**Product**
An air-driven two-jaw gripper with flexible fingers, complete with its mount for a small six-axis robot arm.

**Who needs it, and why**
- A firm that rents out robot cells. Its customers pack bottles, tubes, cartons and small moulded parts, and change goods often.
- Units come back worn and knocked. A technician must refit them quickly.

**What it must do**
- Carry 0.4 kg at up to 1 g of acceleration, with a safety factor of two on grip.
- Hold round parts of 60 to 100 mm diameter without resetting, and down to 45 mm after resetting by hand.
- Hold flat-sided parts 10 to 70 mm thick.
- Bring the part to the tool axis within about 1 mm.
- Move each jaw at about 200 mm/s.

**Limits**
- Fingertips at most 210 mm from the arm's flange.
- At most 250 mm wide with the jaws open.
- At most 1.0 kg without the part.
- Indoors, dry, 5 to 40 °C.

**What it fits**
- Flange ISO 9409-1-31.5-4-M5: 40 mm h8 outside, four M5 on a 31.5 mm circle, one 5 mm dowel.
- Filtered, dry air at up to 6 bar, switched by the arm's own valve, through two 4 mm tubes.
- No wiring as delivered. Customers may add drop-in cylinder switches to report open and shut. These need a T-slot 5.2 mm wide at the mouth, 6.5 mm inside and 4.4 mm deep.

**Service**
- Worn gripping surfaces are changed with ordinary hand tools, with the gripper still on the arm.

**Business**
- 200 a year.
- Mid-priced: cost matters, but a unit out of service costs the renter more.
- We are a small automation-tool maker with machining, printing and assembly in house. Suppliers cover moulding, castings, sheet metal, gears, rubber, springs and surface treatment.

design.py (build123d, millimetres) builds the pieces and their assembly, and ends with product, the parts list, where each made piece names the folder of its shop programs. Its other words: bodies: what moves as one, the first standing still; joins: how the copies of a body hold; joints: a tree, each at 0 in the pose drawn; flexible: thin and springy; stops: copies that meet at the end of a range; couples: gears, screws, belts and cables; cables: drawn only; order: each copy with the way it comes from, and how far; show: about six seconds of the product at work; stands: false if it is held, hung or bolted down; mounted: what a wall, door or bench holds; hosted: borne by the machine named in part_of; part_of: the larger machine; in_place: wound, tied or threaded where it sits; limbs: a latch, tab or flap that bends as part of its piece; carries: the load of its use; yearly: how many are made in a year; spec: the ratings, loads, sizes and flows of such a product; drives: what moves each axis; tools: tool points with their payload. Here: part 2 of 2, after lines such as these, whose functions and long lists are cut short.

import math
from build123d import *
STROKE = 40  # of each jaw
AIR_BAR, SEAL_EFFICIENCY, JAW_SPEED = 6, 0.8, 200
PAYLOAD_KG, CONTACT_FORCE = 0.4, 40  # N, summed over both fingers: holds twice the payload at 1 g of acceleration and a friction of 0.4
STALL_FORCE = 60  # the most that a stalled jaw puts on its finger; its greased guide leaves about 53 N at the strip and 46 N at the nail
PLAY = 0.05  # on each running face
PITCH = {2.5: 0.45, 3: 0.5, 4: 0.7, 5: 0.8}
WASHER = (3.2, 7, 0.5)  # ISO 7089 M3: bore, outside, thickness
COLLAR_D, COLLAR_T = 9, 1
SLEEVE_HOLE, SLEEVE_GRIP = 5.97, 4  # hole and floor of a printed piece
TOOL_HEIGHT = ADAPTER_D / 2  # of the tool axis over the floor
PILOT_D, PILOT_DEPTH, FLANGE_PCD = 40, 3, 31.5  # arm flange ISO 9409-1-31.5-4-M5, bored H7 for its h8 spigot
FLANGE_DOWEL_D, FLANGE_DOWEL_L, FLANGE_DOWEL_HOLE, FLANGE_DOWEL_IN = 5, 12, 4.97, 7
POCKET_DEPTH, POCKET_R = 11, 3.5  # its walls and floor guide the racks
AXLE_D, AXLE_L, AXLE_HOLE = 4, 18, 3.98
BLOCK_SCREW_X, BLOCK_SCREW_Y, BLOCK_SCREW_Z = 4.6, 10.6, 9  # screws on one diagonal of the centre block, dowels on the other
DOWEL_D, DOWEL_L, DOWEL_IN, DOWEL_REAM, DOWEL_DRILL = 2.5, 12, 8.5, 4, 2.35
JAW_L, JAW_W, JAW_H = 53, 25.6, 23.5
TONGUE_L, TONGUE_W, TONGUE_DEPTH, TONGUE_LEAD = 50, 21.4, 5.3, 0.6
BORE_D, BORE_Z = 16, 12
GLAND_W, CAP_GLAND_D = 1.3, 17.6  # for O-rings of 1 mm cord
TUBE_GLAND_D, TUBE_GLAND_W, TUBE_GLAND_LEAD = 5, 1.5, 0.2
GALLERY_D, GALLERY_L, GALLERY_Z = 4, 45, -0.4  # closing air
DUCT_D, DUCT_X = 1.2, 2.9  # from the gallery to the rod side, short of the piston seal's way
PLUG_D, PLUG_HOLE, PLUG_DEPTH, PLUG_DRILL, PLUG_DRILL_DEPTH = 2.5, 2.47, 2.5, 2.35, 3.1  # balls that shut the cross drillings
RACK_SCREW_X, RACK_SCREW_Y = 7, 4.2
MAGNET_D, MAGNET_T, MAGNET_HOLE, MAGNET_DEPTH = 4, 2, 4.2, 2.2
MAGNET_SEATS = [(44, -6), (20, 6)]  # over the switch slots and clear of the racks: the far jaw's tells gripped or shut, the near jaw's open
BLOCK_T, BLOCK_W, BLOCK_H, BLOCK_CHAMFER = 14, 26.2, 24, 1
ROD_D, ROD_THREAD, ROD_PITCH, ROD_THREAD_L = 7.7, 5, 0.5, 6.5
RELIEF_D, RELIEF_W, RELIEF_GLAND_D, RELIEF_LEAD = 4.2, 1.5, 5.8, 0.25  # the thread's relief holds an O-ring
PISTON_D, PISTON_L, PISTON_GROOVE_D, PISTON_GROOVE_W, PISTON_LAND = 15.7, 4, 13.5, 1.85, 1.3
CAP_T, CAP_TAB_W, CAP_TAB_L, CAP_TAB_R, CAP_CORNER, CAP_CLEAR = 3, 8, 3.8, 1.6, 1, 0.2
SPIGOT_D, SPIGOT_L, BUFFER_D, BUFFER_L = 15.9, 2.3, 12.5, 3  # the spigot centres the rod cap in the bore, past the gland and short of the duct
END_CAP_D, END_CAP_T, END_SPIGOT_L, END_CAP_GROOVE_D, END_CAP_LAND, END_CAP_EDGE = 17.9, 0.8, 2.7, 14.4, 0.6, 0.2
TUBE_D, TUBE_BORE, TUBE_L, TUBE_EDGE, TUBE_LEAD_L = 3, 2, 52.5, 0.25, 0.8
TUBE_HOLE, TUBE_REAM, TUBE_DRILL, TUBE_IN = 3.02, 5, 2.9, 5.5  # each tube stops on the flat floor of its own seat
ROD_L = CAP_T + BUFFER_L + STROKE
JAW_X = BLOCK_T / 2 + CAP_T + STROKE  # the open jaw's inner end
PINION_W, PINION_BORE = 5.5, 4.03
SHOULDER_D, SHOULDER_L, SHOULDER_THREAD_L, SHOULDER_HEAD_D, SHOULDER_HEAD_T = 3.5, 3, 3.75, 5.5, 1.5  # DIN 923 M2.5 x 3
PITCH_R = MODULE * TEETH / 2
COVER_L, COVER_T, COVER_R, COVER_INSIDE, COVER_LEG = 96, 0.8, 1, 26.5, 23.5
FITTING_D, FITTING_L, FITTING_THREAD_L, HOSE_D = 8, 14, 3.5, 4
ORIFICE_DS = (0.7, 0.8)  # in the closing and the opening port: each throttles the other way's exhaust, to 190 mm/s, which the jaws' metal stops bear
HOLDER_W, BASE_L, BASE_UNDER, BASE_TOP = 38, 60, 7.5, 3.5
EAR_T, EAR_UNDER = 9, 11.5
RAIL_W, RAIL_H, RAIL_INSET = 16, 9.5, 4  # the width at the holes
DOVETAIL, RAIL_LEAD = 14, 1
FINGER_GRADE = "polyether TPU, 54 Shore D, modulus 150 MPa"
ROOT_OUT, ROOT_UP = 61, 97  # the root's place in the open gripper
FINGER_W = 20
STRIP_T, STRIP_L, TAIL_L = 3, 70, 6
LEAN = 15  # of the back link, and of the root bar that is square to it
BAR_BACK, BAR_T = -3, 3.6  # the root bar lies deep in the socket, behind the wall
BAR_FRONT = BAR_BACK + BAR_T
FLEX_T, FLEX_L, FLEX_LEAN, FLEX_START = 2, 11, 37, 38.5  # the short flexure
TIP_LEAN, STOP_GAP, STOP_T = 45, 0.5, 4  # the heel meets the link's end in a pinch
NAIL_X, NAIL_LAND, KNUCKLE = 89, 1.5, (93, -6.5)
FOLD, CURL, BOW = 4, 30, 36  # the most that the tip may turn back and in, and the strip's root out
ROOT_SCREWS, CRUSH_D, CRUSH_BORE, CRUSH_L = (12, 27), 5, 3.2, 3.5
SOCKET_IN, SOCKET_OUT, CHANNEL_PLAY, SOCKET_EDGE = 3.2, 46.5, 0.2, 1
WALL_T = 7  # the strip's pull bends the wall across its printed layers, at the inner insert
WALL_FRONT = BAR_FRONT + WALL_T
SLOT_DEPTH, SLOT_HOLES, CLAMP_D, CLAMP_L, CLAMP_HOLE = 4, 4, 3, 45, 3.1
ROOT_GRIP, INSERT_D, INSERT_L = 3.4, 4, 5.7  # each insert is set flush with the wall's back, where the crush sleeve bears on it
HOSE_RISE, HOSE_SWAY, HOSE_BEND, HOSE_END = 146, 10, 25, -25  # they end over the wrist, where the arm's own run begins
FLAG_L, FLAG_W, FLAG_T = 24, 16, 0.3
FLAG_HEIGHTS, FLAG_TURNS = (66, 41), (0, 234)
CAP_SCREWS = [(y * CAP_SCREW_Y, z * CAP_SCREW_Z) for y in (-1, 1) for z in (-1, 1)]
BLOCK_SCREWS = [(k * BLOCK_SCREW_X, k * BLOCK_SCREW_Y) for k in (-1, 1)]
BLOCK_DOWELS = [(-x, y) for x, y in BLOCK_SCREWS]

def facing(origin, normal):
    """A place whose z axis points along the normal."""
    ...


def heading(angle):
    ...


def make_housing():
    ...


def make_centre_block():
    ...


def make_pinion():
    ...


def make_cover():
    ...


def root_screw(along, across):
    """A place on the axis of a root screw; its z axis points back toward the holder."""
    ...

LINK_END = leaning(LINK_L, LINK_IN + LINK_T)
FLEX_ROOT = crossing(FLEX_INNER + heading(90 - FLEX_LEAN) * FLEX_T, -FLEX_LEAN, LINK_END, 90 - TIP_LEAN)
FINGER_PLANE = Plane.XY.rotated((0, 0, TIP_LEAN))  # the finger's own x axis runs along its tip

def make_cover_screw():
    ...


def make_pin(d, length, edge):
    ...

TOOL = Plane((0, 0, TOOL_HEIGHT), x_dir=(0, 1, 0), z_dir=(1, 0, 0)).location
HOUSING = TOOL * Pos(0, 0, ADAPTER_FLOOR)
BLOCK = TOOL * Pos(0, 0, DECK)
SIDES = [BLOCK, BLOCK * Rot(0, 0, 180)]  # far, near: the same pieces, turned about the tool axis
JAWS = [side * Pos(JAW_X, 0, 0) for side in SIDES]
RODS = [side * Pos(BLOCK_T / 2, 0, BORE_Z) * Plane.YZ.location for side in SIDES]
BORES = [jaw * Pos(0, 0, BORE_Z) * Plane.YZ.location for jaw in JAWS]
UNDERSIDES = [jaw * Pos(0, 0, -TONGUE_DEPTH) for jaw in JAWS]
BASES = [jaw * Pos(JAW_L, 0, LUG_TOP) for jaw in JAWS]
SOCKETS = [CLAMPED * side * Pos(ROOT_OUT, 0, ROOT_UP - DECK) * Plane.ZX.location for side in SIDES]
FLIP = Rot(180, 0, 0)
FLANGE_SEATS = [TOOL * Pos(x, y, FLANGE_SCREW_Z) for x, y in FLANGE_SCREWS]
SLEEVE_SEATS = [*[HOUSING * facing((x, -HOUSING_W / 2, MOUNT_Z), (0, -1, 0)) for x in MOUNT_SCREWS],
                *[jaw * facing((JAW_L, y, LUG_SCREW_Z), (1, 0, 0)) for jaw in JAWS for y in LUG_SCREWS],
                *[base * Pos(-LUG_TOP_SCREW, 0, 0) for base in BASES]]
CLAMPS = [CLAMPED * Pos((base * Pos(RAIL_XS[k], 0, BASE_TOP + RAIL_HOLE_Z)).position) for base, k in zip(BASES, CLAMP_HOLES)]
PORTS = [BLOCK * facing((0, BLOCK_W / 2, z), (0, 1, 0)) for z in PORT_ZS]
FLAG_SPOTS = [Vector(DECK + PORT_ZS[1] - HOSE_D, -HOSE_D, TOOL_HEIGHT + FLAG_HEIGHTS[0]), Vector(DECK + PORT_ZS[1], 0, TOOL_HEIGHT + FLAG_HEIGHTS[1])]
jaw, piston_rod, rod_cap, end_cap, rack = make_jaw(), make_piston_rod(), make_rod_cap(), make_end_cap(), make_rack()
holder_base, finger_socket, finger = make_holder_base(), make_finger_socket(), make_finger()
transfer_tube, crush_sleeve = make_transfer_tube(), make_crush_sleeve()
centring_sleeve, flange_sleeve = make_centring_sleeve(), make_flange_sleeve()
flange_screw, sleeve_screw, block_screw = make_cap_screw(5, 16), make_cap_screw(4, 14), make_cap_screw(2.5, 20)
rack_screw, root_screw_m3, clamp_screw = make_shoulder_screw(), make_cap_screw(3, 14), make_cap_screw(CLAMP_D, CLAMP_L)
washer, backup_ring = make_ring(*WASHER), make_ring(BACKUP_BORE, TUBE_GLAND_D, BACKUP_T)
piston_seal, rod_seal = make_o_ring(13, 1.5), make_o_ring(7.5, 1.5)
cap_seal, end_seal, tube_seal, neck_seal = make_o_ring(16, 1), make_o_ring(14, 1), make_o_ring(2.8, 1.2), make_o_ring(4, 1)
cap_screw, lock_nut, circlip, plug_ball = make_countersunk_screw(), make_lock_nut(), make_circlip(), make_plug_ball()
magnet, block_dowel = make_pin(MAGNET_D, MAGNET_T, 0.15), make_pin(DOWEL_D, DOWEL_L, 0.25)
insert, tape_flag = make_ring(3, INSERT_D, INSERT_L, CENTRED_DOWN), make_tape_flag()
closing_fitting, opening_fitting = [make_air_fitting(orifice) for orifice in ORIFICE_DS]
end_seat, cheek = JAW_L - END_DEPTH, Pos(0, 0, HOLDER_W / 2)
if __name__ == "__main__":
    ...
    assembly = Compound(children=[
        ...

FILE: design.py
        TOOL * Pos(FLANGE_PCD / 2, 0, PILOT_DEPTH + FLANGE_DOWEL_IN - FLANGE_DOWEL_L) * make_pin(FLANGE_DOWEL_D, FLANGE_DOWEL_L, 0.5),  # Flange dowel-1
        *[seat * flange_sleeve for seat in FLANGE_SEATS],  # Flange sleeve
        *[seat * Pos(0, 0, COLLAR_T) * flange_screw for seat in FLANGE_SEATS],  # Flange screw
        HOUSING * make_housing(),  # Housing-1
        HOUSING * make_pin(AXLE_D, AXLE_L, 0.4),  # Pinion axle-1
        BLOCK * Pos(0, 0, PLAY - POCKET_DEPTH) * make_pinion(),  # Pinion-1
        BLOCK * make_centre_block(),  # Centre block-1
        *[BLOCK * Pos(x, y, -DOWEL_IN) * block_dowel for x, y in BLOCK_DOWELS],  # Block dowel
        *[HOUSING * Pos(x, y, BLOCK_SCREW_Z) * FLIP * block_screw for x, y in BLOCK_SCREWS],  # Block screw
        *[side * facing((BLOCK_T / 2 - TUBE_IN, 0, GALLERY_Z), (1, 0, 0)) * transfer_tube for side in SIDES],  # Transfer tube
        *[rod * piston_rod for rod in RODS],  # Piston rod
        *[rod * Pos(0, 0, ROD_L + PISTON_LAND + PISTON_GROOVE_W / 2) * piston_seal for rod in RODS],  # Piston seal
        *[rod * Pos(0, 0, -RELIEF_W / 2) * neck_seal for rod in RODS],  # Rod neck seal
        BLOCK * Pos(0, 0, BLOCK_H) * make_cover(),  # Cover-1
        BLOCK * Pos(0, 0, BLOCK_H + COVER_T) * make_cover_screw(),  # Cover screw-1
        PORTS[0] * closing_fitting,  # Closing fitting-1
        PORTS[1] * opening_fitting,  # Opening fitting-1
        *[Pos(spot) * Rot(0, 0, turn) * tape_flag for spot, turn in zip(FLAG_SPOTS, FLAG_TURNS)],  # Tape flag
        *[place * jaw for place in JAWS],  # Jaw
        *[bore * rod_cap for bore in BORES],  # Rod cap
        *[bore * rod_seal for bore in BORES],  # Rod seal
        *[bore * Pos(0, 0, GLAND_W / 2) * cap_seal for bore in BORES],  # Rod cap seal
        *[bore * Pos(0, GALLERY_Z - BORE_Z, TUBE_GLAND_W / 2) * tube_seal for bore in BORES],  # Tube seal
        *[bore * Pos(0, GALLERY_Z - BORE_Z, TUBE_GLAND_W) * backup_ring for bore in BORES],  # Back-up ring
        *[bore * Pos(x, y, PLAY - CAP_T) * FLIP * cap_screw for bore in BORES for x, y in CAP_SCREWS],  # Rod cap screw
        *[bore * Pos(0, 0, end_seat) * end_cap for bore in BORES],  # End cap
        *[bore * Pos(0, 0, end_seat - END_SPIGOT_L + END_CAP_LAND + GLAND_W / 2) * end_seal for bore in BORES],  # End cap seal
        *[bore * Pos(0, 0, end_seat + END_CAP_T + PLAY) * circlip for bore in BORES],  # Circlip
        *[place * Pos(DUCT_X, 0, PLUG_DEPTH / 2) * plug_ball for place in UNDERSIDES],  # Plug ball
        BLOCK * Pos(0, 0, PLUG_DEPTH / 2 - TONGUE_DEPTH) * plug_ball,  # Plug ball-3
        *[place * Pos(*seat, MAGNET_DEPTH - MAGNET_T - PLAY) * magnet for place, seat in zip(UNDERSIDES, MAGNET_SEATS)],  # Switch magnet
        *[side * Pos(0, 0, PLAY - POCKET_DEPTH) * rack for side in SIDES],  # Rack
        *[place * Pos(RACK_SCREW_X, RACK_SCREW_Y, 0) * FLIP * rack_screw for place in UNDERSIDES],  # Rack screw
        *[seat * Pos(0, 0, SLEEVE_GRIP) * centring_sleeve for seat in SLEEVE_SEATS],  # Centring sleeve
        *[seat * Pos(0, 0, SLEEVE_GRIP + COLLAR_T) * sleeve_screw for seat in SLEEVE_SEATS],  # Sleeve screw
        *[place * holder_base for place in BASES],  # Holder base
        *[place * finger_socket for place in SOCKETS],  # Finger socket
        *[place * FINGER_PLANE.location.inverse() * finger for place in SOCKETS],  # Finger
        *[place * root_screw(BAR_FRONT - PLAY, across) * crush_sleeve for place in SOCKETS for across in ROOT_SCREWS],  # Crush sleeve
        *[place * root_screw(BAR_FRONT + INSERT_L, across) * FLIP * insert for place in SOCKETS for across in ROOT_SCREWS],  # Root insert
        *[place * root_screw(BAR_BACK - ROOT_GRIP, across) * root_screw_m3 for place in SOCKETS for across in ROOT_SCREWS],  # Root screw
        *[clamp * side * cheek * washer for clamp in CLAMPS for side in (Pos(), FLIP)],  # Clamp washer
        *[clamp * cheek * Pos(0, 0, WASHER[2]) * clamp_screw for clamp in CLAMPS],  # Clamp screw
        *[clamp * FLIP * cheek * Pos(0, 0, WASHER[2]) * lock_nut for clamp in CLAMPS],  # Clamp nut
    ])


# ---------------------------------------------------------------- product

def copies(name, *numbers):
    return [f"{name}-{number}" for number in numbers]


def point(place, *offset):
    return [round(v, 3) for v in (place * Pos(*offset)).position]


def way(place, *direction):
    return [round(v, 4) for v in (place * Pos(*direction)).position - place.position]


def put(names, direction, travel):
    return {"put": names, "from": direction, "travel": travel}


def back(direction):
    return [-v for v in direction]


FORWARD, BACKWARD, UP, DOWN = [1, 0, 0], [-1, 0, 0], [0, 0, 1], [0, 0, -1]
NAMES = ("far", "near")
OUTWARD = [way(side, 1, 0, 0) for side in SIDES]
NUT_RUN = CLAMP_L - HOLDER_W  # until the nut and its washer are off the bolt


def pair(n):
    return 2 * n - 1, 2 * n


def top_sleeve(n):
    return len(SLEEVE_SEATS) - len(BASES) + n


def socket_copies(n):
    """All that is set along the rail with socket n."""
    return [f"Finger socket-{n}", f"Finger-{n}", *[copy for name in ("Crush sleeve", "Root insert", "Root screw") for copy in copies(name, *pair(n))]]


def setting_joints(n):
    """With its nut off and its bolt drawn, socket n slides from hole to hole, and off either end of the rail."""
    name, at = NAMES[n - 1], point(CLAMPS[n - 1], 0, 0, 0)
    root = ROOT_OUT - JAW_X - JAW_L
    off_rail = [root + SOCKET_IN - EAR_T - RAIL_LEAD, root + SOCKET_OUT + BASE_L - RAIL_INSET + RAIL_LEAD]
    nut_off, bolt_out = {f"{name} nut": 360 * NUT_RUN / PITCH[CLAMP_D]}, {f"{name} bolt": CLAMP_L}
    return [{"name": f"{name} nut", "type": "screw", "on": f"{name} bolt", "moves": f"{name} nut", "at": at, "axis": DOWN, "pitch": PITCH[CLAMP_D],
             "range": [0, *nut_off.values()], "comes_out": True},
            {"name": f"{name} bolt", "type": "slide", "on": f"{name} jaw", "moves": f"{name} bolt", "at": at, "axis": UP,
             "range": [0, CLAMP_L], "after": nut_off, "comes_out": True, "holds_by": [f"Clamp washer-{pair(n)[1]}", f"Finger socket-{n}"]},
            {"name": f"{name} setting", "type": "slide", "on": f"{name} jaw", "moves": f"{name} finger", "at": at, "axis": back(OUTWARD[n - 1]),
             "range": off_rail, "after": {**nut_off, **bolt_out}, "comes_out": True,
             "holds_by": [f"Finger socket-{n}", f"Clamp screw-{n}"]}]


def jaw_copies(n):
    """All that is fast to jaw n."""
    singles = ["Jaw", "Rod cap", "Rod seal", "Rod cap seal", "Tube seal", "Back-up ring", "End cap", "End cap seal", "Circlip", "Plug ball",
               "Switch magnet", "Rack", "Rack screw", "Holder base"]
    return [*[f"{name}-{n}" for name in singles],
            *[copy for name in ("Centring sleeve", "Sleeve screw") for copy in copies(name, *pair(n + 1), top_sleeve(n))],
            *copies("Rod cap screw", *range(4 * n - 3, 4 * n + 1))]


def jaw_steps(n):
    """A cylinder is greased and built aside, slid into the greased T-slot, screwed to the centre block, shut, and joined to its rack.

    The piston goes in from the outer end, so its seal never crosses the duct. The open jaw's hole then lies over the rack's.
    A jaw comes out again with the gripper on the arm: low air pressure pushes out the end cap.
    """
    name, out = NAMES[n - 1], OUTWARD[n - 1]
    return [
        {"group": f"{name} cylinder", "steps": [
            {"put": [f"Jaw-{n}"]},
            put([f"Plug ball-{n}", f"Switch magnet-{n}"], BACKWARD, 5),
            put([f"Back-up ring-{n}"], back(out), 5),
            put([f"Rod cap seal-{n}", f"Tube seal-{n}"], back(out), 5),
            {"group": f"{name} rod cap", "steps": [{"put": [f"Rod cap-{n}"]}, put([f"Rod seal-{n}"], out, 6)]},
            put([f"@{name} rod cap"], back(out), 8),
            put(copies("Rod cap screw", *range(4 * n - 3, 4 * n + 1)), back(out), 10),
            {"group": f"{name} piston", "steps": [{"put": [f"Piston rod-{n}"]}, put([f"Piston seal-{n}"], out, 6)]},
            put([f"@{name} piston"], out, 105),
            put([f"Rod neck seal-{n}"], back(out), 7)]},
        put([f"@{name} cylinder"], out, 80),
        {"group": f"{name} end cap", "steps": [{"put": [f"End cap-{n}"]}, put([f"End cap seal-{n}"], back(out), 5)]},
        put([f"@{name} end cap"], out, 8),
        put([f"Circlip-{n}"], out, 5),
        put([f"Rack screw-{n}"], BACKWARD, 26)]


def sleeve_steps(numbers, direction):
    return [put(copies(name, *numbers), direction, 32) for name in ("Centring sleeve", "Sleeve screw")]


def finger_steps(n):
    """A holder base is screwed to the lug's end and top; the finger is screwed into its socket, which slides onto the rail and is bolted through."""
    name, socket, (upper, lower) = NAMES[n - 1], SOCKETS[n - 1], pair(n)
    along = way(socket, *heading(-LEAN))
    return [
        put([f"Holder base-{n}"], FORWARD, 15),
        *sleeve_steps(pair(n + 1), OUTWARD[n - 1]),
        *sleeve_steps([top_sleeve(n)], FORWARD),
        {"group": f"{name} socket", "steps": [
            {"put": [f"Finger socket-{n}"]},
            put(copies("Root insert", *pair(n)), along, WALL_T + 2),
            {"group": f"{name} finger", "steps": [{"put": [f"Finger-{n}"]}, put(copies("Crush sleeve", *pair(n)), back(along), 12)]},
            put([f"@{name} finger"], way(socket, 0, 0, -1), 32),
            put(copies("Root screw", *pair(n)), back(along), 34)]},
        put([f"@{name} socket"], OUTWARD[n - 1], 55),
        put([f"Clamp washer-{upper}"], UP, 5),
        put([f"Clamp screw-{n}"], UP, CLAMP_L + 2),
        put([f"Clamp washer-{lower}"], DOWN, NUT_RUN + 2),
        put([f"Clamp nut-{n}"], DOWN, NUT_RUN + 2)]


def finger_limbs(n):
    """In a wrap the strip bows outward from its root, and the tip turns inward on its flexure."""
    own, socket, edge = FINGER_PLANE.location, SOCKETS[n - 1], FINGER_W / 2 + 1
    root = Vector(WALL_FRONT + 1, STRIP_T / 2)
    pivot = FLEX_ROOT + heading(-FLEX_LEAN) * FLEX_T / 2 - heading(90 - FLEX_LEAN) * FLEX_T / 2
    (x, y, _), split = point(own, *root), point(own, *LINK_END)[0] + STOP_GAP / 2
    return [{"name": f"{NAMES[n - 1]} tip", "of": f"Finger-{n}", "box": [[split, 0, -edge], [NAIL_X, NAIL_X, edge]],
             "at": point(socket, *pivot), "axis": way(socket, 0, 0, -1), "range": [-FOLD, CURL]},
            {"name": f"{NAMES[n - 1]} strip", "of": f"Finger-{n}", "box": [[x, y - STRIP_T, -edge], [split, split + 2 * STRIP_T, edge]],
             "at": point(socket, *root), "axis": way(socket, 0, 0, 1), "range": [0, BOW]}]


def air_tube(n, finish):
    """From a fitting, through its flag, and back toward the arm's valve outlets."""
    spot, top = FLAG_SPOTS[n], TOOL_HEIGHT + HOSE_RISE + 2 * n * HOSE_D
    stations = [(point(PORTS[n], 0, 0, FITTING_L - 2 * HOSE_D), UP), (point(PORTS[n], 0, 0, FITTING_L), UP),
                *[(point(Pos(spot), 0, 0, k * FLAG_W / 2), UP) for k in (-1, 0, 1)],
                ([spot.X, HOSE_SWAY, top], UP), ([spot.X - HOSE_BEND, 1.5 * HOSE_SWAY, top + HOSE_BEND], BACKWARD),
                ([HOSE_END, 2 * HOSE_SWAY, top + HOSE_BEND + HOSE_D], BACKWARD)]
    return {"d": HOSE_D, "finish": finish, "through": [["frame", at, direction] for at, direction in stations]}


def made(name, material, finish, **more):
    return {name: {"folder": name.lower().replace(" ", "_"), "material": material, "finish": finish, **more}}


ORANGE, OLIVE, BLACK = "#f07808 plastic", "#7a7862 anodised aluminium", "blackened steel"
PISTON_AREA, ROD_AREA, TUBE_AREA = (math.pi * d ** 2 / 4 for d in (BORE_D, ROD_D, TUBE_D))
CLOSING_FORCE = round((PISTON_AREA - ROD_AREA - TUBE_AREA) * AIR_BAR / 10)  # 88 N a jaw
MM_PER_DEGREE = math.radians(PITCH_R)
PATCH = "with locking patch DIN 267-28"

product = {
    "name": "Flexible adaptive fingers on a pneumatic linear gripper",
    "yearly": 200,
    "part_of": "six-axis industrial robot arm",
    "stands": False,
    "mounted": ["Wrist adapter-1", *copies("Flange screw", 1, 2, 3, 4)],
    "pieces": {
        **made("Wrist adapter", "PETG", ORANGE),
        **made("Holder base", "PETG", ORANGE),
        **made("Finger socket", "PETG", ORANGE),
        **made("Finger", "TPU", "#b01c28 plastic", grade=FINGER_GRADE),
        **made("Housing", "aluminium 7075-T6", OLIVE),
        **made("Jaw", "aluminium 7075-T6", OLIVE),
        **made("Centre block", "aluminium 7075-T6", "aluminium",
               threads=[{"male": False, "d": ROD_THREAD, "pitch": ROD_PITCH, "from": [-BLOCK_T / 2, 0, BORE_Z], "to": [BLOCK_T / 2, 0, BORE_Z]}]),
        **made("Rod cap", "aluminium 7075-T6", OLIVE),
        **made("End cap", "aluminium 7075-T6", OLIVE),
        **made("Piston rod", "stainless steel 303", "stainless steel",
               threads=[{"male": True, "d": ROD_THREAD, "pitch": ROD_PITCH, "from": [0, 0, -RELIEF_W], "to": [0, 0, -ROD_THREAD_L]}]),
        **made("Transfer tube", "stainless steel 304", "stainless steel"),
        **made("Rack", "alloy steel 42CrMo4", "steel"),
        **made("Pinion", "phosphor bronze", "bronze"),
        **made("Cover", "stainless steel 304", "#5c5a58 blackened steel"),
        **made("Centring sleeve", "stainless steel 303", BLACK),
        **made("Flange sleeve", "stainless steel 303", "stainless steel"),
        **made("Crush sleeve", "brass C360", "brass"),
        # The pin's grooved half bites into the adapter; it is drawn plain
        "Flange dowel": {"bought": "half-length grooved pin ISO 8745 5 x 12", "material": "free-cutting steel 11SMnPb30", "finish": "zinc steel", "grams": 1.8, "hosted": True},
        "Flange screw": {"bought": f"ISO4762 M5x16 {PATCH}", "hosted": True},
        "Pinion axle": {"bought": "ISO2338 4x18"},
        "Block dowel": {"bought": "ISO2338 2.5x12"},
        "Block screw": {"bought": f"ISO4762 M2.5x20 {PATCH}"},
        "Cover screw": {"bought": f"ISO7380 M3x6 {PATCH}"},
        "Rod cap screw": {"bought": f"ISO10642 M2.5x8 {PATCH}"},
        "Rack screw": {"bought": f"slotted shoulder screw DIN 923 M2.5 x 3 {PATCH}", "material": "stainless steel 303", "finish": "stainless steel", "grams": 0.6,
                       "threads": [{"male": True, "d": 2.5, "pitch": PITCH[2.5], "from": [0, 0, 0], "to": [0, 0, -SHOULDER_THREAD_L]}]},
        "Sleeve screw": {"bought": f"ISO4762 M4x14 {PATCH}", "finish": BLACK},
        "Root screw": {"bought": f"ISO4762 M3x14 {PATCH}"},
        "Root insert": {"bought": "INSERT M3x5.7"},
        "Clamp washer": {"bought": "ISO7089 M3", "finish": BLACK},
        "Clamp screw": {"bought": "ISO4762 M3x45", "finish": BLACK},
        "Clamp nut": {"bought": "ISO10511 M3"},
        "Piston seal": {"bought": "ORING 13x1.5", "material": "rubber NBR"},
        "Rod seal": {"bought": "ORING 7.5x1.5", "material": "rubber NBR"},
        "Rod cap seal": {"bought": "ORING 16x1", "material": "rubber NBR"},
        "End cap seal": {"bought": "ORING 14x1", "material": "rubber NBR"},
        "Rod neck seal": {"bought": "ORING 4x1", "material": "rubber NBR"},
        "Tube seal": {"bought": "ORING 2.8x1.2", "material": "rubber NBR"},
        "Back-up ring": {"bought": "PTFE back-up ring 3 x 5 x 0.6", "material": "PTFE", "finish": "white plastic", "grams": 0.02},
        "Plug ball": {"bought": "BALL 2.5"},
        "Switch magnet": {"bought": "MAGNET 4x2"},
        # The circlip and the tape flags bend as they are fitted
        "Circlip": {"bought": "internal circlip DIN 472 18 x 1", "material": "spring steel", "finish": BLACK, "grams": 0.7, "flexible": True},
        "Tape flag": {"bought": "self-adhesive tube marker flag 16 mm", "material": "PVC", "finish": "white plastic", "grams": 0.2, "flexible": True},
        **{name: {"bought": f"round push-in air fitting M5 for 4 mm tube, with inner hexagon 2.5, {orifice} mm orifice and sealing ring, 10 bar",
                  "material": "brass", "finish": "black plastic", "grams": 3,
                  "threads": [{"male": True, "d": 5, "pitch": PITCH[5], "from": [0, 0, 0], "to": [0, 0, -FITTING_THREAD_L]}]}
           for name, orifice in zip(("Closing fitting", "Opening fitting"), ORIFICE_DS)},
    },
    "bodies": {"frame": ["Wrist adapter-1", "Housing-1"], "far jaw": jaw_copies(1), "near jaw": jaw_copies(2), "pinion": ["Pinion-1"],
               **{body: names for n, name in enumerate(NAMES, 1) for body, names in (
                   (f"{name} finger", socket_copies(n)),
                   (f"{name} bolt", [f"Clamp screw-{n}", f"Clamp washer-{pair(n)[0]}"]),
                   (f"{name} nut", [f"Clamp nut-{n}", f"Clamp washer-{pair(n)[1]}"]))}},
    "joins": [
        ["Flange dowel-1", "Wrist adapter-1", "press"],
        ["Pinion axle-1", "Housing-1", "press"],
        ["Plug ball-3", "Centre block-1", "press"],
        *[join for n in (1, 2) for join in (
            [f"Block dowel-{n}", "Housing-1", "press"],
            [f"Transfer tube-{n}", "Centre block-1", "glue"],  # anaerobic retainer, put on the tube's flank
            [f"Piston rod-{n}", "Centre block-1", "glue"],  # medium thread locker
            [f"Plug ball-{n}", f"Jaw-{n}", "press"],
            [f"Switch magnet-{n}", f"Jaw-{n}", "glue"],
            # The knurled inserts are melted in, and drawn plain at their holes' size
            *[[insert_copy, f"Finger socket-{n}", "press"] for insert_copy in copies("Root insert", *pair(n))])],
    ],
    "joints": [
        *[{"name": f"{name} jaw", "type": "slide", "on": "frame", "moves": f"{name} jaw", "at": point(bore, 0, 0, 0), "axis": back(out), "range": [0, STROKE]}
          for name, bore, out in zip(NAMES, BORES, OUTWARD)],
        {"name": "pinion", "type": "hinge", "on": "frame", "moves": "pinion", "at": point(BLOCK, 0, 0, PINION_W / 2 - POCKET_DEPTH), "axis": FORWARD},
        *setting_joints(1), *setting_joints(2),
    ],
    "couples": [
        {"follows": "pinion", "drive": "far jaw", "ratio": 1 / MM_PER_DEGREE, "between": ["Pinion-1", "Rack-1"]},
        {"follows": "near jaw", "drive": "pinion", "ratio": MM_PER_DEGREE, "between": ["Rack-2", "Pinion-1"]},
    ],
    "stops": [stop for n, name in enumerate(NAMES, 1) for stop in (
        {"joint": f"{name} jaw", "at": 0, "between": [f"Rod cap-{n}", f"Piston rod-{n}"]},
        {"joint": f"{name} jaw", "at": STROKE, "between": [f"Rod cap-{n}", "Centre block-1"]},
        {"joint": f"{name} bolt", "at": 0, "between": [f"Clamp washer-{pair(n)[0]}", f"Finger socket-{n}"]})],
    "limbs": [*finger_limbs(1), *finger_limbs(2)],
    "drives": [{"joint": f"{name} jaw", "by": [f"Piston rod-{n}", f"Jaw-{n}"], "rated": round(SEAL_EFFICIENCY * CLOSING_FORCE), "peak": CLOSING_FORCE, "speed": JAW_SPEED}
               for n, name in enumerate(NAMES, 1)],
    "tools": [{"on": "Housing-1", "at": point(TOOL, 0, 0, ROOT_UP + STRIP_L / 2), "payload_kg": PAYLOAD_KG}],
    "carries": [{"on": copies("Finger", 1, 2), "newtons": 9.81 * PAYLOAD_KG}],
    # Supply: filtered air at 6 bar from the arm's 5/2 valve (24 V, in the arm); the tool has no wiring.
    # Clear tube: closing port, transfer tubes, rod sides. Black tube: opening port, hollow rods, outer chambers.
    # The valve must be a detented one, so that a stop of the cell leaves the load held; if the air fails, the grip is lost.
    # The holders shut to within 6 mm of each other: the tool works inside the cell's guard.
    "cables": [air_tube(0, "#b8908c plastic"), air_tube(1, "black plastic")],
    "order": [
        {"put": ["Wrist adapter-1"]},
        put(["Flange dowel-1"], BACKWARD, 12),
        put(copies("Flange sleeve", 1, 2, 3, 4), FORWARD, 40),
        put(copies("Flange screw", 1, 2, 3, 4), FORWARD, 48),
        {"group": "gripper", "steps": [
            {"put": ["Housing-1"]},
            put(["Pinion axle-1"], BACKWARD, 20),
            put(copies("Block dowel", 1, 2), FORWARD, 12),
            # Each rack lies against its end of the pocket while the pinion drops in, which times the pair
            put(copies("Rack", 1, 2), FORWARD, 14),
            put(["Pinion-1"], FORWARD, 14),
            {"group": "centre block", "steps": [
                {"put": ["Centre block-1"]},
                put(["Plug ball-3"], BACKWARD, 5),
                put(["Transfer tube-1"], OUTWARD[0], 8),
                put(["Transfer tube-2"], OUTWARD[1], 8)]},
            put(["@centre block"], FORWARD, 12),
            put(copies("Block screw", 1, 2), BACKWARD, 32),
            *jaw_steps(1), *jaw_steps(2),
            put(["Closing fitting-1", "Opening fitting-1"], UP, 6),
            put(["Cover-1"], FORWARD, 26),
            put(["Cover screw-1"], FORWARD, 8)]},
        put(["@gripper"], FORWARD, 26),
        *sleeve_steps((1, 2), DOWN),
        *finger_steps(1), *finger_steps(2),
        {"put": copies("Tape flag", 1, 2), "in_place": "wound"},
    ],
    "show": [
        {"move": {"far jaw": STROKE}, "seconds": 1.2},
        {"move": {"far jaw": 0}, "seconds": 1},
        {"move": {"far jaw": 12}, "seconds": 0.6},
        {"move": {"far jaw": 26, "far tip": CURL, "near tip": CURL, "far strip": BOW, "near strip": BOW}, "seconds": 1.4},
        {"move": {"far jaw": 12, "far tip": 0, "near tip": 0, "far strip": 0, "near strip": 0}, "seconds": 1.2},
        {"move": {"far jaw": 0}, "seconds": 0.6},
    ],
    "spec": {
        "grams": 900,
        "mates": [["Wrist adapter-1", "PCD 31.5"]],
        # The stall force acts at the nail, where it has its longest lever on finger, socket, rail, holder and guide
        "loads": [load for n in (1, 2) for load in (
            {"in": f"Jaw-{n}", "bar": AIR_BAR},
            {"on": f"Finger-{n}", "newtons": STALL_FORCE, "way": OUTWARD[n - 1], "at": point(SOCKETS[n - 1], NAIL_X, STROKE - ROOT_OUT, 0)})],
        "flows": [{"of": "air", "bar": AIR_BAR, "in": point(port, 0, 0, 1), "out": point(bore, *room), "bore": orifice}
                  for port, orifice, room in zip(PORTS, ORIFICE_DS, ((0, -(BORE_D + BUFFER_D) / 4, (SPIGOT_L + BUFFER_L) / 2), (0, 0, JAW_L / 2))) for bore in BORES],
        "work": [{"drive": "far jaw", "by": "fluid", "out": "near jaw", "travel": STROKE, "newtons": CONTACT_FORCE, "rated": CLOSING_FORCE}],
    },
}
